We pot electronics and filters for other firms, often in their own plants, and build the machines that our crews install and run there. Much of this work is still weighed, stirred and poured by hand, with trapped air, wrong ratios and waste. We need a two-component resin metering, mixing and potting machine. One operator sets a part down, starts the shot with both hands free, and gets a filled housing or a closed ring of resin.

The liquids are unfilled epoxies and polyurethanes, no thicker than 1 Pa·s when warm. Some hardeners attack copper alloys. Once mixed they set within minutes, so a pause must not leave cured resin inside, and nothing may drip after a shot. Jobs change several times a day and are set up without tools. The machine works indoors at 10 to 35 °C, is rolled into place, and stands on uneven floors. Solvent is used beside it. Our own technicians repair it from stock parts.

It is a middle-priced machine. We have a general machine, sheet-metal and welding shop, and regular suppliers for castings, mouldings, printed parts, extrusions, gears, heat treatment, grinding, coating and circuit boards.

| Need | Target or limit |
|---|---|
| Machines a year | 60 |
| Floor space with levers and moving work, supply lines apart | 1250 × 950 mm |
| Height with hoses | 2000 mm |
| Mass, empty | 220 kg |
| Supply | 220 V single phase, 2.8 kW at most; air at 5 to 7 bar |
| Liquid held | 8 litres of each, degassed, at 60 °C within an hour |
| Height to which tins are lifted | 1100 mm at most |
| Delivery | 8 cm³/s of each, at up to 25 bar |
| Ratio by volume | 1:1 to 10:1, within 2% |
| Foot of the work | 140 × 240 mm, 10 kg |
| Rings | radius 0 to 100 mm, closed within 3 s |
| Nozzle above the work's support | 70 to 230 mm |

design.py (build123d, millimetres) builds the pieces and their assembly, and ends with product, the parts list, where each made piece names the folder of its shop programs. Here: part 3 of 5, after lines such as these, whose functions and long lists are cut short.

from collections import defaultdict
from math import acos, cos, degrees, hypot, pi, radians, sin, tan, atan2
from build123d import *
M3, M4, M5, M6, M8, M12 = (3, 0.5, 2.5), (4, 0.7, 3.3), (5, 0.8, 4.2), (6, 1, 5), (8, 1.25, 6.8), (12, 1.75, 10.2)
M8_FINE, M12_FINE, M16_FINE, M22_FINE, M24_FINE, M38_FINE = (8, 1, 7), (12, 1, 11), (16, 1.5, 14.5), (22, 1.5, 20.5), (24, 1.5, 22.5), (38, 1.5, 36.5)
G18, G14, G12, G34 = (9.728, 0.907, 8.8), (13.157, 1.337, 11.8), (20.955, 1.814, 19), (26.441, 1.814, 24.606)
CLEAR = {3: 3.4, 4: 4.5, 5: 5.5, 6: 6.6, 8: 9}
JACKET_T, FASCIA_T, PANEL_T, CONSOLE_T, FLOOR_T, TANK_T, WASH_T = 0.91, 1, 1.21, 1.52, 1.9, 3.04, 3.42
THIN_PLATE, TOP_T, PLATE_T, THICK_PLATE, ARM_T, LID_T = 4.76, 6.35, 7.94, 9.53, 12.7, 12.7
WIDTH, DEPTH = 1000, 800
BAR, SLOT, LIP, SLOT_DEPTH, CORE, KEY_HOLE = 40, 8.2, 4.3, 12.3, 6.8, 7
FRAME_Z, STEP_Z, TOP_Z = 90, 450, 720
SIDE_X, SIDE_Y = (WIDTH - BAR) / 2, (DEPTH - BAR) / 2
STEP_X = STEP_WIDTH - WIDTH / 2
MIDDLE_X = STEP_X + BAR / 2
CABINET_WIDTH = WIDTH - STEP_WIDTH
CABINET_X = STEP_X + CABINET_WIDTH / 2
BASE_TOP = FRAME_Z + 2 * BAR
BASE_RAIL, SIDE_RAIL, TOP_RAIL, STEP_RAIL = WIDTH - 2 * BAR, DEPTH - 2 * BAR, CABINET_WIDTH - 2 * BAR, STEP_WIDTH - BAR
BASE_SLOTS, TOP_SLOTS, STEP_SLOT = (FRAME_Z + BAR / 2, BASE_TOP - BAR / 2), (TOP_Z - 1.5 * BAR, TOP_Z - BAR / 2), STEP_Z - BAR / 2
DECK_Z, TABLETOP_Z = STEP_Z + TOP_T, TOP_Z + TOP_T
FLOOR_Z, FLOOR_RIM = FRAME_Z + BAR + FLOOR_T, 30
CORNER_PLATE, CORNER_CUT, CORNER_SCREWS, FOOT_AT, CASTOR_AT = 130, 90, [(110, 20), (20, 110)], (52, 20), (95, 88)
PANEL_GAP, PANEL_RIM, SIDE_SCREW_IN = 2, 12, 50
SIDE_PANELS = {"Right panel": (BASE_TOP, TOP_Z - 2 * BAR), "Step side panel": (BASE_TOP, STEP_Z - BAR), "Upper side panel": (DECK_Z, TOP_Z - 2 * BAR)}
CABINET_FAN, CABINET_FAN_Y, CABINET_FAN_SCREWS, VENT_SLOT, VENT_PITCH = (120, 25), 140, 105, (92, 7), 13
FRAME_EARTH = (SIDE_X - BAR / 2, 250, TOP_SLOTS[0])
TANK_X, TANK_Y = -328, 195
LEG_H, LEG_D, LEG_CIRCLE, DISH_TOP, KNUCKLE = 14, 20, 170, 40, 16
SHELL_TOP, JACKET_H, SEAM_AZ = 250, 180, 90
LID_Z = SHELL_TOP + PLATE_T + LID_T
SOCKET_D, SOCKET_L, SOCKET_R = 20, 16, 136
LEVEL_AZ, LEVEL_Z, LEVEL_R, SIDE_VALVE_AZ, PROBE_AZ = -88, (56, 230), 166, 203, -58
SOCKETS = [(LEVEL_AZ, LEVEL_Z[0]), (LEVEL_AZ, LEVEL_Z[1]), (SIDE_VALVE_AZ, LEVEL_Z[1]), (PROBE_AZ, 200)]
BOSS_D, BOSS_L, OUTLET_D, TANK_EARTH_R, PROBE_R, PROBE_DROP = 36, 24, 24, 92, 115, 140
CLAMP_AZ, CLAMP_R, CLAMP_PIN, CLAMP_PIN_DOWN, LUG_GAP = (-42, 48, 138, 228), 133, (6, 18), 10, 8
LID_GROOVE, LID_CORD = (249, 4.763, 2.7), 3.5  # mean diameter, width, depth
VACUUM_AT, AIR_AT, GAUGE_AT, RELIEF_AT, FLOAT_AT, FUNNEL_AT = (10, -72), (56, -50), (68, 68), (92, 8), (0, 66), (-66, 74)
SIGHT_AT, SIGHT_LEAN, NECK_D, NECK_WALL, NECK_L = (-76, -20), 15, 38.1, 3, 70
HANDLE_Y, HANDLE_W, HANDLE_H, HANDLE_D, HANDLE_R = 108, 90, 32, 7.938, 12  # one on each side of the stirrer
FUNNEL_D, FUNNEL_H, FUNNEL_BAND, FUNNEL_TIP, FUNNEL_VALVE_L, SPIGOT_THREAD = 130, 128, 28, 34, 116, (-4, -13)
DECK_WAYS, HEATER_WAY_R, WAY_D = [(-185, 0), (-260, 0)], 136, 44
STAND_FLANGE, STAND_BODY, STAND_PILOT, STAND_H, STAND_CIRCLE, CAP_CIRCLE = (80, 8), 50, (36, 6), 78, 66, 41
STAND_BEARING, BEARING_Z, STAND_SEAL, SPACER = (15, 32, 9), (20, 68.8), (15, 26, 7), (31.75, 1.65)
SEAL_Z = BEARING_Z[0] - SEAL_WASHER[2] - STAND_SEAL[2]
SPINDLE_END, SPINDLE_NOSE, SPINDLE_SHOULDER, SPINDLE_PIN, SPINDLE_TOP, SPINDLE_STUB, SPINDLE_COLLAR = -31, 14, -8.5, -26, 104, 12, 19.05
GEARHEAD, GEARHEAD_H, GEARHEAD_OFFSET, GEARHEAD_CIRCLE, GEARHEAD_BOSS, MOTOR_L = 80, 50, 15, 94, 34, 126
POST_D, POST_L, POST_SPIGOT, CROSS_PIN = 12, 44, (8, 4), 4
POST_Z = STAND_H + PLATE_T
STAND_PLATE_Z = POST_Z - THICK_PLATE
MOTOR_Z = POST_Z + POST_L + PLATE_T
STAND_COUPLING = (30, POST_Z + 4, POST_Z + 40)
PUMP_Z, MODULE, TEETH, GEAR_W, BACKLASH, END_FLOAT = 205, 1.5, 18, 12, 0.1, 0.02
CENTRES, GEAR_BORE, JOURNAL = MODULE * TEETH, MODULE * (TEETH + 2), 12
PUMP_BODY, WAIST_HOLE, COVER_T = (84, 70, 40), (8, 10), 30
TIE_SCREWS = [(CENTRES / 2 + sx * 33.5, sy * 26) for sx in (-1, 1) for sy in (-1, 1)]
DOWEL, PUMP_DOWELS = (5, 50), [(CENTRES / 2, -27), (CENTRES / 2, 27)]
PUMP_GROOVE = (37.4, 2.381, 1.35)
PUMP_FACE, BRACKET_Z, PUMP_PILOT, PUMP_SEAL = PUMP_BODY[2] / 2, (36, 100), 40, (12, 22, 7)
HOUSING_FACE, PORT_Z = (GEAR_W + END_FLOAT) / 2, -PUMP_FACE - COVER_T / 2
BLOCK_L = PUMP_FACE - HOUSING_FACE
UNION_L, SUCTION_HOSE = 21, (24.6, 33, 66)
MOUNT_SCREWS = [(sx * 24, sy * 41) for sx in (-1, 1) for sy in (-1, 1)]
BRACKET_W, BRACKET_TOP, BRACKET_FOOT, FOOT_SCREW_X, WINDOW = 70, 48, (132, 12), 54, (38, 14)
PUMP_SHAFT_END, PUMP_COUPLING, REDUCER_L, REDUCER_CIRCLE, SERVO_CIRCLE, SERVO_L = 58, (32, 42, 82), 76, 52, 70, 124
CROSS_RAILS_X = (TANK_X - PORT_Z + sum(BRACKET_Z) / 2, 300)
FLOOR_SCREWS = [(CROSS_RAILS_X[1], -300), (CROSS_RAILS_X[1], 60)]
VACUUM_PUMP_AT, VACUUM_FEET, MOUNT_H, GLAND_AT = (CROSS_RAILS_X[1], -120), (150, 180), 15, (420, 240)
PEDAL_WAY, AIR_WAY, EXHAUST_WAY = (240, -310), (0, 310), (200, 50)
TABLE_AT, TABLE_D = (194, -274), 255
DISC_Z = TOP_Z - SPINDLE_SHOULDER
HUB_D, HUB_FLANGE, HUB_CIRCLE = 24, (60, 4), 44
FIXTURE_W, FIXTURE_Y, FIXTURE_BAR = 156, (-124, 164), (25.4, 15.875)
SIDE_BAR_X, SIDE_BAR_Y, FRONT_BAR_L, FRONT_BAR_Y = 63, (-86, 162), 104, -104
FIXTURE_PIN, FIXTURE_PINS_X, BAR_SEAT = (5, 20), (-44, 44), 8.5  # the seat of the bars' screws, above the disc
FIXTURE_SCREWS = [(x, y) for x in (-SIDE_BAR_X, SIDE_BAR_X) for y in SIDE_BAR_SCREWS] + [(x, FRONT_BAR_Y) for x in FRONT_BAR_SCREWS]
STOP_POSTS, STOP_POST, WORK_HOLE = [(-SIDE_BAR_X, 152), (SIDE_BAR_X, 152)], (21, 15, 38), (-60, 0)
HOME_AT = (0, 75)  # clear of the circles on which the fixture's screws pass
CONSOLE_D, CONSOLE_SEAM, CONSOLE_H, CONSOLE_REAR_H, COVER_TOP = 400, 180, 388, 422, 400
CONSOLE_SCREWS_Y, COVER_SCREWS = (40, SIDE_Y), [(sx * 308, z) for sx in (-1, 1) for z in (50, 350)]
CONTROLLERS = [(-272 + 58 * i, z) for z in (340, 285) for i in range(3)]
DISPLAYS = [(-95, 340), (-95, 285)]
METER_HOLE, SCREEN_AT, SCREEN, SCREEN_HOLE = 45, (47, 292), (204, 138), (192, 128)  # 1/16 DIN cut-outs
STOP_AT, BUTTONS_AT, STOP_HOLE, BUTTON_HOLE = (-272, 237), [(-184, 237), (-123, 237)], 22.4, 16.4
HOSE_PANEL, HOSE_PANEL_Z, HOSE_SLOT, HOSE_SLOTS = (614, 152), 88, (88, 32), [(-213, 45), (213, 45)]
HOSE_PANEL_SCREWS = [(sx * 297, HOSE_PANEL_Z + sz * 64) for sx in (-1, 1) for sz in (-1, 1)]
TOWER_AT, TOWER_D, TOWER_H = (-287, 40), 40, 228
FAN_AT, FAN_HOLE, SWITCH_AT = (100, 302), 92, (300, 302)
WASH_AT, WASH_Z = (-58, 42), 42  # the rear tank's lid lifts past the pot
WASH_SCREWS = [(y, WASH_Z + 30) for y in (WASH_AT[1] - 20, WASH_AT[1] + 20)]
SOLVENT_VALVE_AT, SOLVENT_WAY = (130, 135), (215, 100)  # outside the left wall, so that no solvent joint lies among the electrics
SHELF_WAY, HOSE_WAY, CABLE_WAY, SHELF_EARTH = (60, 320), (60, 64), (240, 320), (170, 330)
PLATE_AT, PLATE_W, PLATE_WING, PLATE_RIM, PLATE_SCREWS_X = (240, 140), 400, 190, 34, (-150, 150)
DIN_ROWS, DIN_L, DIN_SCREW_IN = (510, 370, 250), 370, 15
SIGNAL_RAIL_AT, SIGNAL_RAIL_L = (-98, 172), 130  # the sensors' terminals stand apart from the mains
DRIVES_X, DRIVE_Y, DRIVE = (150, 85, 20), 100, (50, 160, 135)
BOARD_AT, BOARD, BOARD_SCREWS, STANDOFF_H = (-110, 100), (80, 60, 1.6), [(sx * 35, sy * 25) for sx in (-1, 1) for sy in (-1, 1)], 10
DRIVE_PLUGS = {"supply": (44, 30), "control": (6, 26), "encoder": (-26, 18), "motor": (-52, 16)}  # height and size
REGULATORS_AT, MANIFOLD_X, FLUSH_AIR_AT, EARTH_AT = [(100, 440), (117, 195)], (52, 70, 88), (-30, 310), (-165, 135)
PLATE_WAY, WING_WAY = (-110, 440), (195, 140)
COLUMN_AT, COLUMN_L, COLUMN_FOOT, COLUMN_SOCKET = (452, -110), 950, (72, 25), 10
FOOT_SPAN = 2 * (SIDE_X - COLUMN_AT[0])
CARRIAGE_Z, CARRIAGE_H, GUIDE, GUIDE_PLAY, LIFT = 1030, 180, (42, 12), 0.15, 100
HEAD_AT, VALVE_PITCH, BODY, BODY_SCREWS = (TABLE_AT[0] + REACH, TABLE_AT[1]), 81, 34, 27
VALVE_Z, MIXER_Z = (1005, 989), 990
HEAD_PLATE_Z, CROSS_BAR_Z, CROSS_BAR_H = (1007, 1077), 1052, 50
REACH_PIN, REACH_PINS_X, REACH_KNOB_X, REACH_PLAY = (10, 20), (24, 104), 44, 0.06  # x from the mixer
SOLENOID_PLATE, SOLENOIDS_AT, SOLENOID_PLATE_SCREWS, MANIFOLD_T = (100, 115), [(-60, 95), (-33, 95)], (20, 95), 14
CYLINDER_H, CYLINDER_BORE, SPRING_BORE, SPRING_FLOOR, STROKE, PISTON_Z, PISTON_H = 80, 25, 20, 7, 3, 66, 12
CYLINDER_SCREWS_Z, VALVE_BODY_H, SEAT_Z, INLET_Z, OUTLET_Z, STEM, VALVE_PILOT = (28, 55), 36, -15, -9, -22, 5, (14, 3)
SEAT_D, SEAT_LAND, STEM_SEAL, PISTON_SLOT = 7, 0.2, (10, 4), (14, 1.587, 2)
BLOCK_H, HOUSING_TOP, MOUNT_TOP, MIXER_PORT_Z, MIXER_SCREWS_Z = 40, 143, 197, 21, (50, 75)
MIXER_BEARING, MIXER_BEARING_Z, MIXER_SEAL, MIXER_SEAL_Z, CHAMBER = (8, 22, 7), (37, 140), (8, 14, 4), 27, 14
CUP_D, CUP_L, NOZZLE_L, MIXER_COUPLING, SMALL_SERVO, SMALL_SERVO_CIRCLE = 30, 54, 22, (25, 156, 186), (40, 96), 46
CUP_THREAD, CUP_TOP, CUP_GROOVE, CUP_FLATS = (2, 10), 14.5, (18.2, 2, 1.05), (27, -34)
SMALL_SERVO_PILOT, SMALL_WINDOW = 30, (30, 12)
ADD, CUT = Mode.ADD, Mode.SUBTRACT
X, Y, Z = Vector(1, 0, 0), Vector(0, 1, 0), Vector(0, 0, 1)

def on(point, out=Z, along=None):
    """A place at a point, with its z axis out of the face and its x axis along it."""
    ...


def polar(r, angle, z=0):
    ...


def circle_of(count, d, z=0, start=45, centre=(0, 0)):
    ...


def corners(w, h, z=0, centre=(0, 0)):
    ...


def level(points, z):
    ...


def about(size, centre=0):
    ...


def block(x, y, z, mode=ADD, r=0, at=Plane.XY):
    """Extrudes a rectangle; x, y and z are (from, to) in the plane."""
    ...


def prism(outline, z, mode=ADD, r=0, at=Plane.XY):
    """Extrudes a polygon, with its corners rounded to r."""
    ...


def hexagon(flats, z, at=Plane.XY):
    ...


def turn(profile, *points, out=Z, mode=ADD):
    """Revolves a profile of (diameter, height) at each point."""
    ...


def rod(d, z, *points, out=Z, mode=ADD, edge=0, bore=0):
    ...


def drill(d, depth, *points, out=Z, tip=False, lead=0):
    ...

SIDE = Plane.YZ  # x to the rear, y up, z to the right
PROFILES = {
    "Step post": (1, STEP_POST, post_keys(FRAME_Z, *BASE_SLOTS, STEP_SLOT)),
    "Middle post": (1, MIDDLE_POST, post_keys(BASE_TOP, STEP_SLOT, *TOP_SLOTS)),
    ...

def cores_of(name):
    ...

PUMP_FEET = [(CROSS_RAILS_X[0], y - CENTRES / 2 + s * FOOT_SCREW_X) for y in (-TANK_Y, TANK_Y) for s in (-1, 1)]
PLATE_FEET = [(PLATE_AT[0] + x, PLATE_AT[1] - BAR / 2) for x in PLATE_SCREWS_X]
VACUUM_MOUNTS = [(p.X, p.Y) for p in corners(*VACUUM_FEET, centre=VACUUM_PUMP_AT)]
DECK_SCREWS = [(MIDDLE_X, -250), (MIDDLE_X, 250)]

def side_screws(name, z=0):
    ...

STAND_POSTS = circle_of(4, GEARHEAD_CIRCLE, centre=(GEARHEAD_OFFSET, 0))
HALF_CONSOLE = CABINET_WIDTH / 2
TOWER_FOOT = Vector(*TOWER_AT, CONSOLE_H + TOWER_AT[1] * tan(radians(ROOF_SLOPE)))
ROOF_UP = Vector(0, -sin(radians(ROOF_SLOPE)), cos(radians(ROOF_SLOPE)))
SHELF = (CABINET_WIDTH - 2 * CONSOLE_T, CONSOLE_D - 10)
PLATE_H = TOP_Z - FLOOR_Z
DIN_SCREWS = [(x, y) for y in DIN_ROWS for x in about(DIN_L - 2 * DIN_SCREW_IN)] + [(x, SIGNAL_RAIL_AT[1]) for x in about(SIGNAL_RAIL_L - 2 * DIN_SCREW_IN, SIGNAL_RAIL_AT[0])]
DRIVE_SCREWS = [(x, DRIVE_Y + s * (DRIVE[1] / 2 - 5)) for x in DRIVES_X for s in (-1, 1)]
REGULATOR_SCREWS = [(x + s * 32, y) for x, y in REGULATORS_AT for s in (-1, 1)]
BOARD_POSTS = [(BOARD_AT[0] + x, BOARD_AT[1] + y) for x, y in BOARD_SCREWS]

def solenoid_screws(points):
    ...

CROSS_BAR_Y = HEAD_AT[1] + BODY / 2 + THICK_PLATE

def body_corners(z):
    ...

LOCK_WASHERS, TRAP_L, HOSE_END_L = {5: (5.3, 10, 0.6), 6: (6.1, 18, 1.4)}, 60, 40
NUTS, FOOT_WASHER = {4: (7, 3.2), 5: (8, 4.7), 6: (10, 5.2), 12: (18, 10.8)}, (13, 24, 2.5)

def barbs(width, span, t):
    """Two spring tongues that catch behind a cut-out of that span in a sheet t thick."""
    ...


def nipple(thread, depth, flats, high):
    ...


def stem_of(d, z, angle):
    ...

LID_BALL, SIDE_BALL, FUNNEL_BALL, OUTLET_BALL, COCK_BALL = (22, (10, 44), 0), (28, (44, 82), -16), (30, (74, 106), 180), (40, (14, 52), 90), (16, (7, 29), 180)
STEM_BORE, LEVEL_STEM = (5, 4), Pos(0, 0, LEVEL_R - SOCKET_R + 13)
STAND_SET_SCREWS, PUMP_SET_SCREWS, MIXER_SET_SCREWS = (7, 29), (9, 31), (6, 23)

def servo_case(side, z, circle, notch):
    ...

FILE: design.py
def make_pump_servo_rotor():
    with BuildPart() as p:
        rod(14, (-30, 103), edge=0.5)
        rod(32, (18, 82))
        block(about(5), (0, 9), (-27, -8))  # key
    return p.part


def make_mixer_servo_flange():
    with BuildPart() as p:
        servo_case(SMALL_SERVO[0], (5, 15), SMALL_SERVO_CIRCLE, 9)
        block(about(SMALL_SERVO[0]), about(SMALL_SERVO[0]), (0, 5), r=3)
        rod(SMALL_SERVO_PILOT - 0.04, (-2.5, 0))
        drill(CLEAR[4], 5, *circle_of(2, SMALL_SERVO_CIRCLE, 5))
        rod(8.06, (-2.5, 15), mode=CUT)
    return p.part


def make_mixer_servo():
    with BuildPart() as p:
        servo_case(SMALL_SERVO[0], (15, SMALL_SERVO[1]), SMALL_SERVO_CIRCLE, 9)
        block(about(14), (18, 30), (52, 88), r=2)
        turn([(0, 15), (8.06, 15), (8.06, 19.9), (21, 19.9), (21, 62.1), (8.06, 62.1), (8.06, 80), (0, 80)], mode=CUT)
    return p.part


def make_mixer_servo_rotor():
    with BuildPart() as p:
        rod(8, (-25, 79), edge=0.5)
        rod(20, (20, 62))
        block(about(10), (-5, -3.5), (-25, -10), CUT)
    return p.part


VACUUM_PORTS, EXHAUST_PORT = [Vector(-58, y, 145) for y in (-80, 80)], Vector(-20, 129, 140)


def make_vacuum_trap():
    """Its bowl hangs along y."""
    with BuildPart() as p:
        nipple(G14, 9, 17, 12)
        block(about(36), about(28), (12, 48), r=4)
        rod(34, (14, 80), (0, 0, 30), out=Y, edge=3)
        rod(14, (48, TRAP_L), edge=1)
    return p.part


def make_vacuum_pump():
    with BuildPart() as p:
        block(about(VACUUM_FEET[0] + 24), about(VACUUM_FEET[1] + 24), (0, 4), r=8)
        block(about(70), about(130), (4, 30))
        rod(104, about(230), (0, 0, 68), out=Y, edge=8)
        for y in (-80, 80):
            block(about(84), about(66, y), (90, 160), r=10)
        rod(16, about(160), (-22, 0, 148), (22, 0, 148), out=Y)
        rod(20, (-20, 0), *VACUUM_PORTS, out=-X, edge=1)
        drill(G14[0], 11, *VACUUM_PORTS, out=-X)
        rod(16, (-18, 0), EXHAUST_PORT, out=Y, edge=1)
        block((40, 72), about(60), (60, 100), r=4)
        drill(CLEAR[5], 4, *corners(*VACUUM_FEET, 4))
    return p.part


def make_rubber_mount():
    with BuildPart() as p:
        rod(20, (0, MOUNT_H), edge=1)
        rod(M5[0], (-6, MOUNT_H + 11))
    return p.part


# ---------------------------------------------------------------- controls

FACE_T = CONSOLE_T + FASCIA_T
# Width, height and depth of what clips on the 35 mm rails
DIN_SIZES = {"Terminal block": (72, 50, 42), "Main breaker": (36, 84, 70), "Branch breaker": (18, 84, 70), "Contactor": (45, 78, 86), "Safety relay": (23, 90, 110), "Power supply": (42, 90, 110), "PLC": (150, 90, 84),
             "Speed controller": (45, 90, 100), "Brushless driver": (45, 90, 100), "Heater relay": (23, 90, 96), "Pump relay": (23, 90, 96), "Fuse terminals": (132, 60, 56), "Signal terminals": (96, 50, 42)}
DIN_PLACES = [("Terminal block", 0, [-128]), ("Main breaker", 0, [-72]), ("Branch breaker", 0, [-43, -24, -5]), ("Contactor", 0, [28, 74]), ("Safety relay", 0, [109]), ("Power supply", 0, [143]),
              ("PLC", 1, [-88]), ("Speed controller", 1, [140]), ("Brushless driver", 1, [85, 30]), ("Heater relay", 2, [150 - 28 * i for i in range(6)]), ("Pump relay", 2, [-18]), ("Fuse terminals", 2, [-98])]


def make_din_rail(length):
    with BuildPart() as p:
        prism([(-17.5, 7.5), (-17.5, 6.5), (-13.5, 6.5), (-13.5, 0), (13.5, 0), (13.5, 6.5), (17.5, 6.5), (17.5, 7.5), (12.5, 7.5), (12.5, 1), (-12.5, 1), (-12.5, 7.5)], about(length), at=SIDE)
        drill(CLEAR[4], 1, *[(x, 0, 1) for x in about(length - 2 * DIN_SCREW_IN)])
    return p.part


def terminals(name):
    (w, h, d), count = DIN_SIZES[name], max(2, DIN_SIZES[name][0] // 12)
    return [((i + 0.5) * w / count - w / 2, s * 0.39 * h, 0.65 * d) for i in range(count) for s in (-1, 1)]


def make_din_device(name):
    w, h, d = DIN_SIZES[name]
    half = [(h / 2, 7.5), (h / 2, 0.65 * d), (0.28 * h, 0.65 * d), (0.28 * h, d)]
    with BuildPart() as p:
        prism([*half, *[(-y, z) for y, z in half[::-1]]], about(w), at=SIDE)
        for s in (-1, 1):
            prism([(s * 17.5, 7.5), (s * 17.5, 6.5), (s * 16.9, 6.5), (s * 17.7, 3), (s * 18.7, 3), (s * 18.7, 7.5)], about(w - 4), at=SIDE)
        drill(5.5, 3, *terminals(name))
    return p.part


def make_servo_drive():
    w, h, d = DRIVE
    with BuildPart() as p:
        block(about(w), about(h), (0, 3), r=3)
        block(about(w), about(h - 24), (3, d), r=2)
        for y, high in DRIVE_PLUGS.values():
            block(about(16), about(high, y), (d, d + 10))
        drill(CLEAR[4], 3, (0, h / 2 - 5, 3), (0, 5 - h / 2, 3))
    return p.part


def make_meter_case():
    with BuildPart() as p:
        block(about(48), about(48), (0, 5), r=1.5)
        block(about(42), about(42), (3, 5), CUT)
        block(about(METER_HOLE - 0.4), about(METER_HOLE - 0.4), (-76, 0), r=1)
        barbs(14, METER_HOLE, FACE_T)
    return p.part


def make_meter_face(window):
    with BuildPart() as p:
        block(about(42), (21 - window, 21), (3, 4.6))
        block(about(42), (-21, 21 - window), (3, 3.6))
        for k in range(4):
            block(about(7, 9.5 * k - 14.25), (-18, -12), (3.6, 5), r=1)
        block(about(36), about(1, 4), (4.2, 4.6), CUT)
    return p.part


def make_display_window():
    with BuildPart() as p:
        block(about(38), (0, 18), (3, 4.8))
    return p.part


def make_display_keys():
    with BuildPart() as p:
        block(about(42), about(42), (3, 4.6))
        block(about(38), (0, 18), (3, 4.6), CUT)
        rod(7, (4.6, 5.6), *[(x, -11, 0) for x in (-12, 0, 12)])
    return p.part


def make_touch_screen():
    with BuildPart() as p:
        block(about(SCREEN[0]), about(SCREEN[1]), (0, 6), r=4)
        block(about(154), about(86, 3), (4, 6), CUT)
        block(about(SCREEN_HOLE[0] - 0.4), about(SCREEN_HOLE[1] - 0.4), (-34, 0), r=2)
        barbs(60, SCREEN_HOLE[1], FACE_T)
    return p.part


def make_screen_glass():
    with BuildPart() as p:
        block(about(154), about(86, 3), (4, 5))
    return p.part


def make_stop_button():
    with BuildPart() as p:
        turn([(0, -48), (21, -48), (21, -14), (M22_FINE[0], -14), (M22_FINE[0], 0), (29, 0), (29, 9), (20, 11), (20, 18), (36, 20), (38, 23), (37, 28), (28, 32), (0, 34)])
    return p.part


def make_push_button():
    with BuildPart() as p:
        rod(M16_FINE[0], (-14, 0))
        rod(15, (-32, -14))
        block(about(24), about(20), (0, 6), r=1.5)
        block(about(20), about(16), (6, 9), r=1)
    return p.part


def make_main_switch():
    with BuildPart() as p:
        rod(M22_FINE[0], (-14, 0))
        rod(21, (-46, -14))
        block(about(48), about(48), (0, 4), r=4)
        rod(38, (4, 12), edge=1)
        block(about(9), about(38), (12, 26), r=3)
    return p.part


LENS_H = 35
LENS_Z = TOWER_H - 3 * LENS_H


PLUMB = Vector(0, -ROOF_UP.Y, ROOF_UP.Z)  # upright, as seen from the roof


def make_tower_base():
    """Its knuckle sets the lamps plumb on the sloping roof."""
    with BuildPart() as p:
        turn([(0, -14), (M22_FINE[0], -14), (M22_FINE[0], 0), (46, 0), (46, 5), (30, 14), (0, 14)])
        rod(22, (10, 60), out=PLUMB)
        rod(28, about(26), PLUMB * 32, out=X, edge=2)
        turn([(0, 54), (26, 54), (TOWER_D, 68), (TOWER_D, LENS_Z), (0, LENS_Z)], out=PLUMB)
    return p.part


def make_tower_lens():
    with BuildPart() as p:
        rod(TOWER_D, (0, LENS_H), edge=2.5)
    return p.part


def make_filter_fan():
    with BuildPart() as p:
        block(about(150), about(150), (0, 29), r=6)
        for k in range(8):
            block(about(120), about(7, 15 * k - 52.5), (24, 29), CUT)
        block(about(FAN_HOLE - 0.4), about(FAN_HOLE - 0.4), (-22, 0), r=1)
        rod(84, (-22, 25), bore=34, mode=CUT)
        block(about(88), about(5), (-22, -19))
        barbs(14, FAN_HOLE, CONSOLE_T)
    return p.part


def make_cabinet_fan():
    side, deep = CABINET_FAN
    with BuildPart() as p:
        block(about(side), about(side), (0, deep), r=6)
        rod(side - 6, (0, deep), bore=42, mode=CUT)
        for d in (62, 84, 106):  # finger guard
            rod(d, (deep - 2, deep), bore=d - 4)
        block(about(side), about(5), (deep - 2, deep))
        block(about(5), about(side), (deep - 2, deep))
        drill(CLEAR[4], deep, *corners(CABINET_FAN_SCREWS, CABINET_FAN_SCREWS, deep))
    return p.part


def make_home_switch():
    with BuildPart() as p:
        rod(M8_FINE[0], (-TOP_T - 0.6, 30))
        hexagon(13, (0, 4))
    return p.part


def make_solenoid_valve(*ports):
    """One that sits on the manifold takes its air through its base."""
    with BuildPart() as p:
        block(about(22), (-14, 16), (0, 26), r=1.5)
        rod(10, (16, 30), *[(0, 0, z) for z in ports], out=Y, edge=1)
        drill(CLEAR[3], 26, *level(solenoid_screws([(0, 0)]), 26))
    return p.part


MANIFOLD_INLET = Vector((SOLENOIDS_AT[0][0] + SOLENOIDS_AT[1][0]) / 2, SOLENOIDS_AT[0][1] + 30, MANIFOLD_T / 2)


def make_valve_manifold():
    x, y, z = MANIFOLD_INLET - Y * 30
    with BuildPart() as p:
        block(about(56, x), (y - 14, y + 16), (0, MANIFOLD_T), r=1.5)
        rod(10, (-14, 0), MANIFOLD_INLET, out=Y, edge=1)
        rod(9, (28, 42), (x, y, z), out=-X, edge=2)  # silencer
        drill(CLEAR[3], MANIFOLD_T, *level(solenoid_screws(SOLENOIDS_AT), MANIFOLD_T))
    return p.part


def make_solenoid_coil():
    with BuildPart() as p:
        block(about(23), (-88, -14), (1, 29), r=3)
        rod(9, (88, 96), (0, 0, 15), out=-Y)
    return p.part


def make_air_regulator():
    with BuildPart() as p:
        block(about(84), about(20), (0, 2), r=3)
        block(about(40), (-50, 10), (0, 12))
        block(about(42), (-56, -14), (8, 50), r=4)
        turn([(0, -130), (10, -130), (10, -120), (34, -108), (34, -56), (30, -56), (30, 30), (26, 34), (0, 34)], (0, 0, 29), out=Y)
        rod(40, (50, 70), (0, -35, 0), edge=2)
        rod(16, (-70, 40), (0, -35, 29), out=X, edge=1)
        block((40, 98), (-45, -25), (19, 39))
        rod(12, (39, 52), *[(x, -35, 0) for x in MANIFOLD_X], edge=1)
        block((-60, -28), (-52, -18), (14, 44), r=3)  # shut-off valve and pressure switch
        drill(CLEAR[4], 2, (-32, 0, 2), (32, 0, 2))
    return p.part


# ---------------------------------------------------------------- places, bodies, joins and order

places, bodies, joins, order, hand_valves = defaultdict(list), defaultdict(list, frame=[]), [], [], []


def upright(point, out):
    """A place on an upright face, with y up."""
    return on(point, out, Z.cross(Vector(out)))


class Unit:
    """What is built on one bench: it keeps each copy's place, body, joins and step."""

    def __init__(self, name=None, at=Location(), body="frame"):
        self.name, self.at, self.body = name, at, body
        self.steps = [] if name else order

    def within(self, at, body=None):
        """The same bench, with another origin."""
        unit = Unit(self.name, self.at * at, body or self.body)
        unit.steps = self.steps
        return unit

    def aside(self, name, at=Location(), body=None):
        return Unit(name, self.at * at, body or self.body)

    def copy(self, piece, at=Location(), body=None, **joined):
        places[piece].append(self.at * at)
        name = f"{piece}-{len(places[piece])}"
        bodies[body or self.body].append(name)
        joins.extend([name, other, how] for how, others in joined.items() for other in ([others] if isinstance(others, str) else others))
        return name

    def step(self, names, way, at=Location(), **more):
        """way: the side it comes from, or a list of straight moves from its place outward."""
        moves = {"path": [direction(self.at * at, move) for move in way]} if isinstance(way, list) else {"from": direction(self.at * at, way), "travel": 60}
        self.steps.append({"put": names, **moves, **more})

    def put(self, piece, at=Location(), way=Z, body=None, **joined):
        """One copy, which comes from its own +z unless another way is given."""
        name = self.copy(piece, at, body, **joined)
        self.step([name], way, at)
        return name

    def each(self, piece, points, out=Z, body=None, way=None, **joined):
        names = [self.copy(piece, on(p, out), body, **joined) for p in points]
        self.step(names, way or out)
        return names

    def together(self, at, *parts, way=Z, **joined):
        """The parts of one bought unit: a piece, or (piece, place in the unit, body)."""
        parts = [(part,) if isinstance(part, str) else part for part in parts]
        names = [self.copy(part[0], at * part[1] if len(part) > 1 else at, *part[2:], **(joined if k == 0 else {})) for k, part in enumerate(parts)]
        self.step(names, way, at)
        return names

    def hand_valve(self, name, piece, at, seat, swing, *parts):
        """A ball valve, whose lever turns a quarter from where it is drawn; its seats' friction keeps it there."""
        *_, case, lever = self.together(at, *parts, piece, (f"{piece if isinstance(piece, str) else piece[0]} lever", seat, name))
        stem = self.at * at * seat
        hand_valves.append({"name": name, "type": "hinge", "on": self.body, "moves": name, "at": where(stem), "axis": direction(stem, Z), "range": sorted((0, swing)), "holds_by": [lever, case]})

    def mount(self, unit, way=Z):
        order.append({"group": unit.name, "steps": unit.steps})
        self.step(["@" + unit.name], way)

    def t_nut(self, point, out, slot_way):
        at = on(point, out, Vector(slot_way).cross(Vector(out)))
        self.step([self.copy("T nut", at)], Z, at, turn={"at": where(self.at, point), "axis": direction(self.at, out), "angle": 90})


def where(at, point=(0, 0, 0)):
    return [round(v, 3) for v in (at * Pos(Vector(*point))).position]


def direction(at, way):
    return [round(v, 5) for v in (at * Pos(Vector(way))).position - at.position]


machine = Unit()


def rail(name, start, way, screws=(0, 1)):
    """A profile with the joint screws in its ends, whose heads slide into the slots of the next."""
    unit = machine.aside(f"{name} {len(places[name]) + 1}", upright(start, way) if abs(way.Z) < 0.5 else Pos(start))
    unit.put(name)
    for end in screws:
        unit.each("Button screw M8x20", level(cores_of(name), PROFILES[name][1] + LIP if end else -LIP), Z if end else -Z)
    return unit

def build_base():
    y0, low = -SIDE_RAIL / 2, FRAME_Z + BAR
    machine.mount(rail("Base rail", (-BASE_RAIL / 2, -SIDE_Y, low), X))
    for x in CROSS_RAILS_X:
        machine.mount(rail("Cross rail", (x, y0, BASE_SLOTS[0]), Y), X)
    machine.mount(rail("Base rail", (-BASE_RAIL / 2, SIDE_Y, low), X), X)
    for y in (-SIDE_Y, SIDE_Y):
        machine.mount(rail("Middle post", (MIDDLE_X, y, BASE_TOP), Z, (0,)), -X)
    for y in (-SIDE_Y, SIDE_Y):
        machine.put("Step post", Pos(-SIDE_X, y, FRAME_Z))
        machine.put("Corner post", Pos(SIDE_X, y, FRAME_Z))
    for x in (-SIDE_X, SIDE_X):
        machine.mount(rail("Side rail", (x, y0, low), Y))
    for sx, sy in ((-1, -1), (1, -1), (1, 1), (-1, 1)):
        def at(point, z):
            return Vector(sx * (WIDTH / 2 - point[0]), sy * (DEPTH / 2 - point[1]), z)

        under = FRAME_Z - THICK_PLATE
        for point, way in zip(CORNER_SCREWS, (X, Y)):
            machine.t_nut(at(point, FRAME_Z), -Z, way)
        machine.put("Corner plate", on(at((0, 0), FRAME_Z - THICK_PLATE / 2), Z * sx * sy, X * -sx), Z * -sx * sy)
        machine.each("Button screw M8x20", [at((BAR / 2, BAR / 2), under)], -Z)
        machine.each("Button screw M6x20", [at(point, under) for point in CORNER_SCREWS], -Z)
        foot = machine.aside(f"foot {sx} {sy}", Pos(at(FOOT_AT, 0)))
        foot.put("Levelling foot")
        foot.put("Nut M12", Pos(0, 0, under - FOOT_WASHER[2] - NUTS[12][1]))
        foot.put("Foot washer", Pos(0, 0, under - FOOT_WASHER[2]))
        machine.mount(foot, -Z)
        machine.put("Foot washer", on(at(CASTOR_AT, under), -Z))
        machine.together(on(at(CASTOR_AT, under - FOOT_WASHER[2]), -Z, X * -sx), "Castor fork", "Castor wheel")  # it swivels and rolls, but hangs clear of the floor and is drawn fast
    for point in PUMP_FEET + FLOOR_SCREWS:
        machine.t_nut((*point, FLOOR_Z - FLOOR_T), Z, Y)
    floor = machine.aside("floor", Pos(0, 0, FLOOR_Z - FLOOR_T))
    sheet = floor.put("Floor")
    floor.each("Clinch nut M5", level(PLATE_FEET + VACUUM_MOUNTS, 0), -Z, press=sheet)
    floor.each("Floor grommet", level((AIR_WAY, EXHAUST_WAY), FLOOR_T), snap=sheet)
    floor.each("Cable gland", level((GLAND_AT, PEDAL_WAY), 0), -Z)
    floor.each("Ring nut M16", level((GLAND_AT, PEDAL_WAY), FLOOR_T))
    machine.mount(floor)
    machine.each("Button screw M6x12", level(FLOOR_SCREWS, FLOOR_Z))


def pump_at(y):
    return on((TANK_X - PORT_Z, y - CENTRES / 2, PUMP_Z), X, Y)


def build_pump(side, y):
    shaft, idler, rotor = f"pump {side} shaft", f"pump {side} idler", f"pump {side} rotor"
    unit = machine.aside(f"pump unit {side}", pump_at(y))
    unit.put("Pump bracket")
    reducer = Pos(0, 0, BRACKET_Z[1])
    unit.together(reducer, "Reducer case", ("Reducer output", Location(), shaft), ("Reducer input", Location(), rotor))
    unit.each("Cap screw M5x65", circle_of(4, REDUCER_CIRCLE, BRACKET_Z[0] + 8), -Z)
    unit.together(reducer * Pos(0, 0, REDUCER_L), "Pump servo", ("Pump servo rotor", Location(), rotor))
    unit.each("Cap screw M5x16", circle_of(4, SERVO_CIRCLE, BRACKET_Z[1] + REDUCER_L + 8))
    unit.put("Pump coupling", Pos(0, 0, PUMP_COUPLING[1]) * Rot(0, 0, 180), -Z, shaft)

    pump = unit.aside(f"pump {side}")
    housing = pump.put("Pump housing")
    pump.each("Dowel pin", level(PUMP_DOWELS, 1 - PUMP_FACE), press=housing)
    for s in (-1, 1):
        if s > 0:
            pump.put("Driving gear", body=shaft)
            pump.put("Driven gear", Pos(CENTRES, 0, 0) * Rot(0, 0, 180 / TEETH), body=idler)
        plate = pump.aside(f"bearing block {side} {s}", on((0, 0, s * (HOUSING_FACE + BLOCK_L / 2)), Z * -s))
        plate.put("Pump bearing block")
        for face in (-1, 1):
            plate.put("Pump O ring", Pos(0, 0, face * (BLOCK_L - PUMP_GROOVE[2]) / 2), Z * face)
        pump.mount(plate, Z * s)
    cover = pump.aside(f"pump cover {side}")
    cover.put("Pump seal", Pos(0, 0, PUMP_FACE + 1), -Z, press=cover.put("Pump front cover"))
    pump.mount(cover)
    rear = pump.put("Pump rear cover", Pos(0, 0, -PUMP_FACE - COVER_T), -Z)
    pump.each("Cap screw M6x80", level(TIE_SCREWS, -PUMP_FACE - COVER_T), -Z)
    pump.put("Pump heater", on((0, 0, -PUMP_FACE - COVER_T), -Z), glue=rear)
    unit.mount(pump, -Z)
    unit.each("Cap screw M6x80", level(MOUNT_SCREWS, BRACKET_Z[1]))
    unit.each("Set screw M5x10, thread lock", [(0, flat + 10, PUMP_COUPLING[1] + z) for flat, z in zip((5, 6), PUMP_SET_SCREWS)], Y, shaft)

    tee = unit.within(on((CENTRES / 2, -PUMP_BODY[1] / 2, PORT_Z), -Y))
    tee.put("Branch tee")
    inner = 1 if y < 0 else -1
    relief = tee.within(on((inner * 19, 0, 16), X * inner, Z * inner))
    relief.put("Line relief valve")
    relief.put("Hose end", Pos(0, 0, 52))
    tee.put("Pressure transmitter", on((-inner * 19, 0, 16), X * -inner))
    inlet = unit.within(on((CENTRES / 2, PUMP_BODY[1] / 2, PORT_Z), Y))
    tail = inlet.put("Hose tail")
    hose = inlet.put("Suction hose", Pos(0, 0, UNION_L), press=tail)  # pushed over barbs that aren't drawn
    for z in (13, SUCTION_HOSE[2] - 13):
        inlet.put("Hose clamp", Pos(0, 0, UNION_L + z), clamp=hose)
    machine.mount(unit)
    machine.each("Cap screw M6x25", [(*p, FLOOR_Z + BRACKET_FOOT[1]) for p in PUMP_FEET if p[1] * y > 0])

    line = machine.aside(f"suction line {side}", on((TANK_X, y, DECK_Z + LEG_H - BOSS_L), -Z, Y * -inner))
    line.hand_valve(f"outlet valve {side}", "Outlet valve", Location(), stem_of(*OUTLET_BALL), 90)  # its union nut takes the tank's boss; drawn as one body
    line.put("Strainer", Pos(0, 0, 62))
    machine.mount(line)


PLATE_PLACE = upright((PLATE_AT[0], PLATE_AT[1], FLOOR_Z), Y)


def flush_solenoid(unit):
    unit.together(Location(), "Flush solenoid valve", "Flush solenoid coil")
    unit.each("Cap screw M3x30", level(solenoid_screws([(0, 0)]), 26))


def earth_point(unit, sheet, t):
    unit.put("Earth stud", Pos(0, 0, -t), -Z, press=sheet)
    earth_nut(unit)


def earth_nut(unit):
    unit.put("Toothed washer")
    unit.put("Nut M5", Pos(0, 0, LOCK_WASHERS[5][2]))


def build_electrics():
    machine.each("Rubber mount", level(VACUUM_MOUNTS, FLOOR_Z))
    machine.put("Vacuum pump", Pos(*VACUUM_PUMP_AT, FLOOR_Z + MOUNT_H))
    machine.each("Lock nut M5", level(VACUUM_MOUNTS, FLOOR_Z + MOUNT_H + 4))
    machine.each("Vacuum trap", [port + Vector(*VACUUM_PUMP_AT, FLOOR_Z + MOUNT_H) for port in VACUUM_PORTS], -X)
    unit, t = machine.aside("electrics", PLATE_PLACE), FLOOR_T
    plate = unit.put("Electrical plate")
    unit.each("Clinch nut M4", level(DIN_SCREWS + DRIVE_SCREWS, -t), -Z, press=plate)
    unit.each("Clinch nut M4", level(REGULATOR_SCREWS, 0), press=plate)
    unit.each("Clinch nut M3", level(solenoid_screws([FLUSH_AIR_AT]), 0), press=plate)
    unit.each("Clinch nut M5", [(x, PLATE_H - t, -BAR / 2) for x in PLATE_SCREWS_X], -Y, press=plate)
    unit.each("Standoff", level(BOARD_POSTS, -t), press=plate)
    earth_point(unit.within(Pos(*EARTH_AT, 0)), plate, t)
    unit.put("Small grommet", Pos(*PLATE_WAY, 0), snap=plate)
    unit.put("Wing grommet", on((PLATE_W / 2, *WING_WAY), X), snap=plate)
    rails = unit.each("DIN rail", [(0, y, 0) for y in DIN_ROWS])
    signal_rail = unit.put("Signal rail", Pos(*SIGNAL_RAIL_AT, 0))
    unit.each("Button screw M4x8", level(DIN_SCREWS, 1))
    unit.put("Signal terminals", Pos(*SIGNAL_RAIL_AT, 0), snap=signal_rail)
    for name, row, xs in DIN_PLACES:
        unit.each(name, [(x, DIN_ROWS[row], 0) for x in xs], snap=rails[row])
    unit.each("Pump drive", [(x, DRIVE_Y, 0) for x in DRIVES_X[:2]])
    unit.put("Mixer drive", Pos(DRIVES_X[2], DRIVE_Y, 0))
    unit.each("Button screw M4x8", level(DRIVE_SCREWS, 3))
    unit.put("Valve board", Pos(*BOARD_AT, STANDOFF_H - t))
    unit.each("Button screw M3x8", level(BOARD_POSTS, STANDOFF_H - t + BOARD[2]))
    for point in REGULATORS_AT:
        unit.put("Air regulator", on((*point, -t), -Z, -X))
    unit.each("Button screw M4x8", level(REGULATOR_SCREWS, -t - 2), -Z)
    flush_solenoid(unit.within(on((*FLUSH_AIR_AT, -t), -Z, -X)))
    machine.mount(unit)
    machine.each("Button screw M5x10", level(PLATE_FEET, FLOOR_Z + t))


def build_upper_frame():
    y0, top = -SIDE_RAIL / 2, TOP_Z - BAR
    for x in (-SIDE_X, MIDDLE_X):
        machine.mount(rail("Cross rail", (x, y0, STEP_SLOT), Y))
    for y in (-SIDE_Y, SIDE_Y):
        machine.mount(rail("Step rail", (-BASE_RAIL / 2, y, STEP_SLOT), X))
    for point in DECK_SCREWS:
        machine.t_nut((*point, STEP_Z), Z, Y)
    deck = machine.put("Deck", Pos(0, 0, STEP_Z))
    machine.each("Deck grommet", level(DECK_WAYS, DECK_Z), snap=deck)
    machine.each("Heater grommet", [(TANK_X + HEATER_WAY_R, y, DECK_Z) for y in (-TANK_Y, TANK_Y)], snap=deck)
    machine.each("Button screw M8x20", [(-SIDE_X, y, DECK_Z) for y in (-SIDE_Y, SIDE_Y)])
    machine.each("Button screw M6x16", level(DECK_SCREWS, DECK_Z))
    for x in (MIDDLE_X, SIDE_X):
        machine.mount(rail("Side rail", (x, y0, top), Y))
    for y in (-SIDE_Y, SIDE_Y):
        machine.mount(rail("Top rail", (STEP_X + BAR, y, top), X))
    machine.t_nut(FRAME_EARTH, -X, Y)
    machine.put("Frame earth washer", on(FRAME_EARTH, -X))
    machine.put("Button screw M6x12", on(FRAME_EARTH, -X) * Pos(0, 0, LOCK_WASHERS[6][2]))
    for (name, (low, high)), x, inward in zip(SIDE_PANELS.items(), (WIDTH / 2, -WIDTH / 2, STEP_X), (-1, 1, 1)):
        for s in (-1, 1):
            for z in (low + SIDE_SCREW_IN, high - SIDE_SCREW_IN):
                point, out = Vector(x + inward * BAR / 2, s * SIDE_RAIL / 2, z), Y * -s
                machine.t_nut(point, out, Z)
                machine.put("Panel block", on(point, out, X * -inward))
                machine.put("Button screw M6x16", on(point + out * 6, out))
        place = upright((x, 0, (low + high) / 2), X * inward)
        if name == "Right panel":
            panel = machine.aside("right panel", place)
            panel.put(name)
            panel.put("Cabinet fan", Pos(0, CABINET_FAN_Y, PANEL_T))
            for piece, z, out in (("Button screw M4x30", 0, -Z), ("Nut M4", PANEL_T + CABINET_FAN[1], Z)):
                panel.each(piece, corners(CABINET_FAN_SCREWS, CABINET_FAN_SCREWS, z, (0, CABINET_FAN_Y)), out)
            machine.mount(panel, X)
        else:
            machine.put(name, place, -Z)
        machine.within(place).each("Button screw M5x10", side_screws(name), -Z)


def build_stand(unit, name, body, motor):
    """Housing, spindle, posts, coupling and gear motor, on the face z = 0 of the unit."""
    housing = unit.aside(f"{name} housing")
    seat = housing.put("Bearing housing")
    if "stirrer" in name:
        housing.put("Stand O ring", Pos(0, 0, -3.175), -Z)
    housing.put("Stand seal", Pos(0, 0, SEAL_Z), press=seat)
    housing.put("Seal washer", Pos(0, 0, SEAL_Z + STAND_SEAL[2]))
    unit.mount(housing)
    unit.each("Cap screw M6x14", circle_of(4, STAND_CIRCLE, STAND_FLANGE[1], 0))
    spindle = unit.aside(f"{name} spindle")
    shaft = spindle.put("Spindle", body=body)
    for z, way in zip(BEARING_Z, (-Z, Z)):
        joins.append([spindle.together(Pos(0, 0, z), ("Spindle bearing inner", Location(), body), "Spindle bearing outer", way=way)[0], shaft, "press"])
        if z == BEARING_Z[0]:
            spindle.put("Bearing spacer", Pos(0, 0, z + STAND_BEARING[2]))
    unit.mount(spindle)
    posts = unit.aside(f"{name} posts")
    posts.put("Stand plate", Pos(0, 0, STAND_PLATE_Z))
    posts.each("Stand post", [p + Z * POST_Z for p in STAND_POSTS])
    posts.each("Flanged screw", [p + Z * STAND_PLATE_Z for p in STAND_POSTS], -Z)
    unit.mount(posts)
    unit.each("Button screw M4x16", circle_of(4, CAP_CIRCLE, POST_Z))
    unit.put("Stand coupling", Pos(0, 0, STAND_COUPLING[1]), body=body)
    unit.put("Motor plate", Pos(0, 0, POST_Z + POST_L))
    unit.together(Pos(0, 0, MOTOR_Z), *motor[:-1], (motor[-1], Location(), body))
    unit.each("Cap screw M5x75", [p + Z * (MOTOR_Z + GEARHEAD_H + 8) for p in STAND_POSTS])
    unit.each("Set screw M5x10, thread lock", [(0, -flat - 10, STAND_COUPLING[1] + z) for flat, z in zip((5, 4.5), STAND_SET_SCREWS)], -Y, body)


def socket_at(azimuth, z):
    return upright(polar(SOCKET_R, azimuth, z), polar(1, azimuth))


def build_tank(side, y, motor):
    tank = machine.aside(f"tank {side}", Pos(TANK_X, y, DECK_Z))
    dish = tank.put("Tank dish", Pos(0, 0, LEG_H))
    tank.put("Outlet boss", Pos(0, 0, LEG_H), -Z, weld=dish)
    for point in circle_of(4, LEG_CIRCLE):
        tank.put("Tank leg", Pos(point), -Z, weld=dish)
    shell = tank.put("Tank shell", weld=dish)
    tank.put("Jacket ring", Pos(0, 0, JACKET_H), weld=shell)
    flange = tank.put("Tank flange", Pos(0, 0, SHELL_TOP), weld=shell)
    for azimuth, z in SOCKETS:
        tank.put("Tank socket", socket_at(azimuth, z), weld=shell)
    clamps = [tank.within(on(polar(CLAMP_R, a, SHELL_TOP - CLAMP_PIN_DOWN), polar(1, a - 90), polar(1, a))) for a in CLAMP_AZ]
    lugs = [[clamp.put("Clamp lug", Pos(0, 0, s * (LUG_GAP + THIN_PLATE) / 2), X, weld=flange) for s in (-1, 1)] for clamp in clamps]
    for clamp, pair in zip(clamps, lugs):
        clamp.put("Swing bolt", on((0, 0, 0), Y), X)
        clamp.put("Clamp pin", Pos(0, 0, -9), press=pair)
    earth = tank.within(on((TANK_EARTH_R, 0, LEG_H), -Z))
    earth.put("Weld stud", weld=dish)
    earth_nut(earth)
    heater = tank.put("Tank heater", way=-Z, glue=shell)  # both mats are self-adhesive and wrapped round; drawn slid on
    tank.put("Insulation", way=-Z, glue=heater)
    tank.put("Jacket", way=-Z)
    low, reach, span = socket_at(*SOCKETS[0]), LEVEL_R - SOCKET_R, LEVEL_Z[1] - LEVEL_Z[0]
    tank.hand_valve(f"level cock {side}", ("Level cock", Pos(0, span, 0) * Rot(0, 0, 180)), low, Pos(0, span, 0) * LEVEL_STEM, -90, "Level cock", ("Level tube", on((0, 14, reach), Y)))  # the lower cock takes a key; drawn open and still
    tank.hand_valve(f"side valve {side}", "Side valve", socket_at(*SOCKETS[2]) * Rot(0, 0, 90), stem_of(*SIDE_BALL), 90)
    tank.put("Temperature probe", socket_at(*SOCKETS[3]), [Z * -70, Y * 260], crimp=tank.put("Probe gland", socket_at(*SOCKETS[3])))  # the gland's nut swages a ferrule onto it
    machine.mount(tank)
    machine.each("Button screw M8x16", circle_of(4, LEG_CIRCLE, STEP_Z, centre=(TANK_X, y)), -Z)

    lid, stirrer = machine.aside(f"lid {side}", Pos(TANK_X, y, DECK_Z + LID_Z)), f"stirrer {side}"
    plate = lid.put("Tank lid", Pos(0, 0, -LID_T))
    neck = lid.within(Pos(*SIGHT_AT, 0) * Rot(0, -SIGHT_LEAN, 0))
    neck.put("Sight neck", weld=plate)
    lid.each("Lid handle", [(0, y, 0) for y in (-HANDLE_Y, HANDLE_Y)], weld=plate)
    neck.together(Pos(0, 0, NECK_L), "Sight cap", "Sight glass")
    lid.put("Valve riser", Pos(*VACUUM_AT, 0))
    lid.hand_valve(f"vacuum valve {side}", "Lid valve", Pos(*VACUUM_AT, 30), stem_of(*LID_BALL) * Rot(0, 0, 180), -90)
    lid.hand_valve(f"air valve {side}", "Lid valve", Pos(*AIR_AT, 0), stem_of(*LID_BALL), 90)
    build_stand(lid, stirrer, stirrer, motor)
    lid.together(Pos(*GAUGE_AT, 0), "Tank gauge", ("Gauge dial", on((0, -10, 192), -Y)))
    lid.put("Tank relief valve", Pos(*RELIEF_AT, 0))
    lid.hand_valve(f"funnel valve {side}", "Funnel valve", Pos(*FUNNEL_AT, 0), stem_of(*FUNNEL_BALL), -90)
    funnel = lid.aside(f"funnel {side}", Pos(*FUNNEL_AT, FUNNEL_VALVE_L))
    spigot = funnel.put("Funnel spigot")
    funnel.put("Funnel", Pos(0, 0, 8), weld=spigot)
    lid.mount(funnel)
    paddle = lid.aside(f"paddle {side}", body=stirrer)
    hub = paddle.put("Paddle hub")
    paddle.put("Paddle", on((0, 0, 0), -Y), -Y, weld=hub)
    lid.mount(paddle, -Z)
    lid.put("Cross pin", on((0, -HUB_D / 2, SPINDLE_PIN), Y), body=stirrer, press=hub)
    lid.put("Float switch", on((*FLOAT_AT, -LID_T), -Z))
    lid.put("Lid O ring", Pos(0, 0, LID_GROOVE[2] / 2 - LID_T), -Z)
    machine.mount(lid)
    for azimuth in CLAMP_AZ:  # slackened, they swing out of the slots and free the lid; drawn shut
        machine.put("Wing nut", lid.at * on(polar(CLAMP_R, azimuth), Z, polar(1, azimuth + 90)), [Z * 16, Y * -40])


def build_table():
    top = machine.aside("tabletop")
    top.each("Tabletop grommet", level((HOSE_WAY, CABLE_WAY), TABLETOP_Z), snap=top.put("Tabletop", Pos(0, 0, TOP_Z)))
    stand = top.within(on((*TABLE_AT, TOP_Z), -Z))
    build_stand(stand, "table", "table", ("Table gear motor", "Table motor shaft"))
    top.put("Home switch", on(Vector(*TABLE_AT, TOP_Z) + Vector(*HOME_AT), -Z))
    disc = top.aside("disc", Pos(*TABLE_AT, DISC_Z), "table")
    plate = disc.put("Table disc")
    hub = disc.put("Table hub")
    disc.each("Button screw M5x10", circle_of(4, HUB_CIRCLE, PLATE_T + HUB_FLANGE[1]))
    disc.put("Home target", Pos(*HOME_AT, 5.4), glue=plate)  # screwed 0.6 proud; the glue is thread lock
    top.mount(disc)
    stand.put("Cross pin", on((0, -HUB_D / 2, SPINDLE_PIN), Y), body="table", press=hub)
    fixture = top.within(Pos(*TABLE_AT, DISC_Z + PLATE_T), "table")
    for k, x in enumerate((-SIDE_BAR_X, SIDE_BAR_X)):
        bar = fixture.aside(f"fixture side bar {k + 1}", Pos(x, 0, 0) * Rot(0, 0, 90))
        bar.put("Fixture side bar")
        bar.put("Button screw M6x30", on((STOP_POSTS[k][1], 0, 0), -Z))  # stays in the bar as a stud
        fixture.mount(bar)
    bar = fixture.aside("fixture front bar", Pos(0, FRONT_BAR_Y, 0))
    bar.each("Fixture pin", [(x, 0, 0) for x in FIXTURE_PINS_X], press=bar.put("Fixture front bar"))
    fixture.mount(bar)
    fixture.each("Cap screw M5x16", level(FIXTURE_SCREWS, BAR_SEAT))
    fixture.put("Fixture plate", Pos(0, 0, FIXTURE_BAR[1]))
    fixture.each("Stop post", level(STOP_POSTS, FIXTURE_BAR[1] + TOP_T))
    for x in (MIDDLE_X, SIDE_X):
        machine.t_nut((x, CONSOLE_SCREWS_Y[0], TOP_Z), Z, Y)
    for point in corners(FOOT_SPAN, FOOT_SPAN, TOP_Z, COLUMN_AT)[::3]:
        machine.t_nut(point, Z, Y)
    machine.mount(top)
    machine.each("Button screw M8x20", [(x, -SIDE_Y, TABLETOP_Z) for x in (MIDDLE_X, SIDE_X)])
    machine.each("Button screw M5x14", level(PLATE_FEET, TABLETOP_Z))


CONSOLE_PLACE = Pos(CABINET_X, 0, TABLETOP_Z)


def build_console():
    unit, t = machine.aside("console", CONSOLE_PLACE), CONSOLE_T
    shelf = unit.put("Console shelf", on((0, t + SHELF[1] / 2, CONSOLE_SEAM - 1), -Z))
    earth_point(unit.within(Pos(*SHELF_EARTH, CONSOLE_SEAM - 1)), shelf, t)
    walls = []
    for side, s in (("left", -1), ("right", 1)):
        wall = unit.aside(f"{side} wall")
        walls.append(wall.put(f"Console {side} wall", Pos(s * HALF_CONSOLE, 0, 0), weld=shelf))
        wall.each("Clinch nut M4", [(x, CONSOLE_D - 2 * t, z) for x, z in COVER_SCREWS if x * s > 0], -Y, press=walls[-1])
        if s < 0:
            wall.each("Clinch nut M5", [(t - HALF_CONSOLE, y, z) for y, z in WASH_SCREWS], X, press=walls[-1])
            wall.each("Clinch nut M3", [(t - HALF_CONSOLE, y, z) for y, z in solenoid_screws([SOLVENT_VALVE_AT])], X, press=walls[-1])
        unit.mount(wall, X * s)
    front = unit.aside("console front")
    front.each("Clinch nut M3", [(x, t, z) for x, z in HOSE_PANEL_SCREWS], Y, press=front.put("Console front", weld=walls))
    unit.mount(front, -Y)
    hood = unit.put("Console hood", weld=walls)
    unit.put("Shelf grommet", Pos(*SHELF_WAY, CONSOLE_SEAM - 1), snap=shelf)
    sheets = [hood, unit.put("Fascia", way=-Y, glue=hood)]  # on elastic acrylic tape, which isn't drawn
    unit.together(on(TOWER_FOOT, ROOF_UP), "Tower base", *[(f"{colour} lens", on(PLUMB * (LENS_Z + k * LENS_H), PLUMB)) for k, colour in enumerate(("Green", "Amber", "Red"))])
    unit.put("Ring nut M22", on(TOWER_FOOT - ROOF_UP * t, -ROOF_UP), [Z * 40, X * 60])

    def face(point, depth=-FASCIA_T):
        return on((point[0], depth, point[1]), Y * (-1 if depth < 0 else 1))

    for point in CONTROLLERS:
        unit.together(face(point), "Temperature controller", "Controller face", snap=sheets)
    for point in DISPLAYS:
        unit.together(face(point), "Pressure display", "Display keys", "Display window", snap=sheets)
    unit.together(face(SCREEN_AT), "Touch screen", "Screen glass", snap=sheets)
    for name, point, nut in (("Emergency stop", STOP_AT, 22), ("Start button", BUTTONS_AT[0], 16), ("Stop button", BUTTONS_AT[1], 16)):
        unit.put(name, face(point))
        unit.put(f"Ring nut M{nut}", face(point, t))
    unit.put("Wall grommet", on((-HALF_CONSOLE, *SOLVENT_WAY), -X), snap=walls[0])
    unit.put("Filter fan", upright((-HALF_CONSOLE, *FAN_AT), -X), snap=walls[0])
    unit.put("Main switch", upright((-HALF_CONSOLE, *SWITCH_AT), -X))
    unit.put("Ring nut M22", on((t - HALF_CONSOLE, *SWITCH_AT), X))
    machine.mount(unit)
    console = machine.within(CONSOLE_PLACE)
    for y, screw in zip(CONSOLE_SCREWS_Y, ("Button screw M6x16", "Button screw M8x20")):
        for x in about(CABINET_WIDTH - BAR):
            console.each(screw, [(x, y, t)], way=[Z * 40, X * -x / 4])
    panel = console.aside("hose panel")
    sheet = panel.put("Hose panel")
    for point in HOSE_SLOTS:
        panel.put("Hose grommet", face(point, -t), snap=sheet)
    console.mount(panel, -Y)
    console.each("Button screw M3x8", [(x, -t, z) for x, z in HOSE_PANEL_SCREWS], -Y)
    wall = console.within(Pos(-HALF_CONSOLE, 0, 0))
    flush_solenoid(wall.within(upright((0, *SOLVENT_VALVE_AT), -X)))
    wall.put("Wash bracket", way=-X)
    wall.each("Button screw M5x10", [(-WASH_T, y, z) for y, z in WASH_SCREWS], -X)
    wall.put("Wash tank", Pos(*WASH_AT, WASH_Z), [Z * 11, X * -30, Z * 400])
    wall.put("Nut M6", on((*WASH_AT, WASH_Z - WASH_T), -Z))
    console.put("Console cover", Pos(0, CONSOLE_D, 0), Y)
    console.each("Button screw M4x8", [(x, CONSOLE_D, z) for x, z in COVER_SCREWS], Y)


def valve_at(k):
    return Pos(HEAD_AT[0] + (2 * k - 1) * VALVE_PITCH, HEAD_AT[1], VALVE_Z[k])


MIXER_PLACE = Pos(*HEAD_AT, MIXER_Z)


def build_valve(head, k):
    side, inner, face = "AB"[k], X * (1 - 2 * k), BODY / 2
    valve, needle = head.aside(f"valve {side}", valve_at(k)), f"needle {side}"
    body = valve.put("Valve body")
    valve.put("Stem seal", Pos(0, 0, VALVE_PILOT[1] - STEM_SEAL[1]), press=body)
    valve.put("Valve cylinder")
    valve.each("Cap screw M3x45", body_corners(-VALVE_BODY_H), -Z)
    valve.put("Valve spring", Pos(0, 0, SPRING_FLOOR))
    piston = valve.aside(f"piston {side}", body=needle)
    piston.put("Valve piston")
    piston.put("Piston O ring", Pos(0, 0, PISTON_Z + PISTON_H / 2))
    valve.mount(piston)
    valve.put("Cap O ring", Pos(0, 0, CYLINDER_H + 0.575))
    valve.put("Valve cap", Pos(0, 0, CYLINDER_H))
    valve.each("Button screw M3x12", body_corners(CYLINDER_H + TOP_T))
    valve.put("Valve needle", way=-Z, body=needle, glue=f"Valve piston-{k + 1}")  # screwed home; the glue is thread lock
    valve.put("Plug seal", Pos(0, 0, -VALVE_BODY_H - 1), -Z)
    valve.put("Valve plug", Pos(0, 0, -VALVE_BODY_H - 1), -Z)
    valve.put("Tube fitting", Pos(0, 0, CYLINDER_H + TOP_T))
    valve.put("Tube elbow", on(inner * face + Z * OUTLET_Z, inner, Y.cross(inner)))
    valve.put("Bleed screw" if k else "Port plug", on(inner * -face + Z * OUTLET_Z, -inner))
    head.mount(valve, -Y)
    head.hand_valve(f"inlet cock {side}", "Inlet cock", valve_at(k) * on((0, face, INLET_Z), Y, Z), stem_of(*COCK_BALL), -90)


def build_mixer(head):
    unit, face = head.aside("mixer", MIXER_PLACE), BODY / 2
    unit.put("Mixer seal", Pos(0, 0, MIXER_SEAL_Z), -Z, press=unit.put("Mixer block"))
    cartridge = unit.aside("mixer spindle")
    cartridge.put("Mixer housing")
    shaft = cartridge.put("Mixer spindle", body="mixer")
    for z, way in zip(MIXER_BEARING_Z, (-Z, Z)):
        joins.append([cartridge.together(Pos(0, 0, z), ("Mixer bearing inner", Location(), "mixer"), "Mixer bearing outer", way=way)[0], shaft, "press"])
    unit.mount(cartridge)
    unit.each("Cap screw M3x50", body_corners(0), -Z)
    unit.put("Motor mount")
    unit.each("Cap screw M3x40", body_corners(MOUNT_TOP - 22)[1::2])
    unit.put("Mixer coupling", Pos(0, 0, MIXER_COUPLING[1]), body="mixer")
    unit.together(Pos(0, 0, MOUNT_TOP), "Mixer servo flange", "Mixer servo", ("Mixer servo rotor", Location(), "mixer"))
    unit.each("Cap screw M4x12", circle_of(2, SMALL_SERVO_CIRCLE, MOUNT_TOP + 5))
    unit.each("Set screw M4x8, thread lock", [(0, -3.5 - 8, MIXER_COUPLING[1] + z) for z in MIXER_SET_SCREWS], -Y, "mixer")
    unit.put("Mixer rotor", way=-Z, body="mixer")
    cup = unit.aside("mixer cup")
    cup.put("Mixer cup")
    cup.put("Cup O ring", Pos(0, 0, CUP_TOP + (0.1 - CUP_GROOVE[2]) / 2))
    unit.mount(cup, -Z)
    for piece, way in (("Check valve", X), ("Nose elbow", -X)):
        unit.put(piece, on(way * face + Z * MIXER_PORT_Z, way, Y.cross(way)))
    unit.put("Flush valve", on((0, -face, MIXER_PORT_Z), -Y))
    head.mount(unit, -Y)


SOLENOID_PLACE = upright((COLUMN_AT[0], COLUMN_AT[1] - BAR / 2, CARRIAGE_Z + CARRIAGE_H / 2 + LIFT), -Y)
LEVER_PLACE = on((COLUMN_AT[0] + BAR / 2 - SLOT_DEPTH, COLUMN_AT[1], CARRIAGE_Z), X, -Z)
KNOB_PLACE = on((HEAD_AT[0] + REACH_KNOB_X, CROSS_BAR_Y + ARM_T, CROSS_BAR_Z), Y)
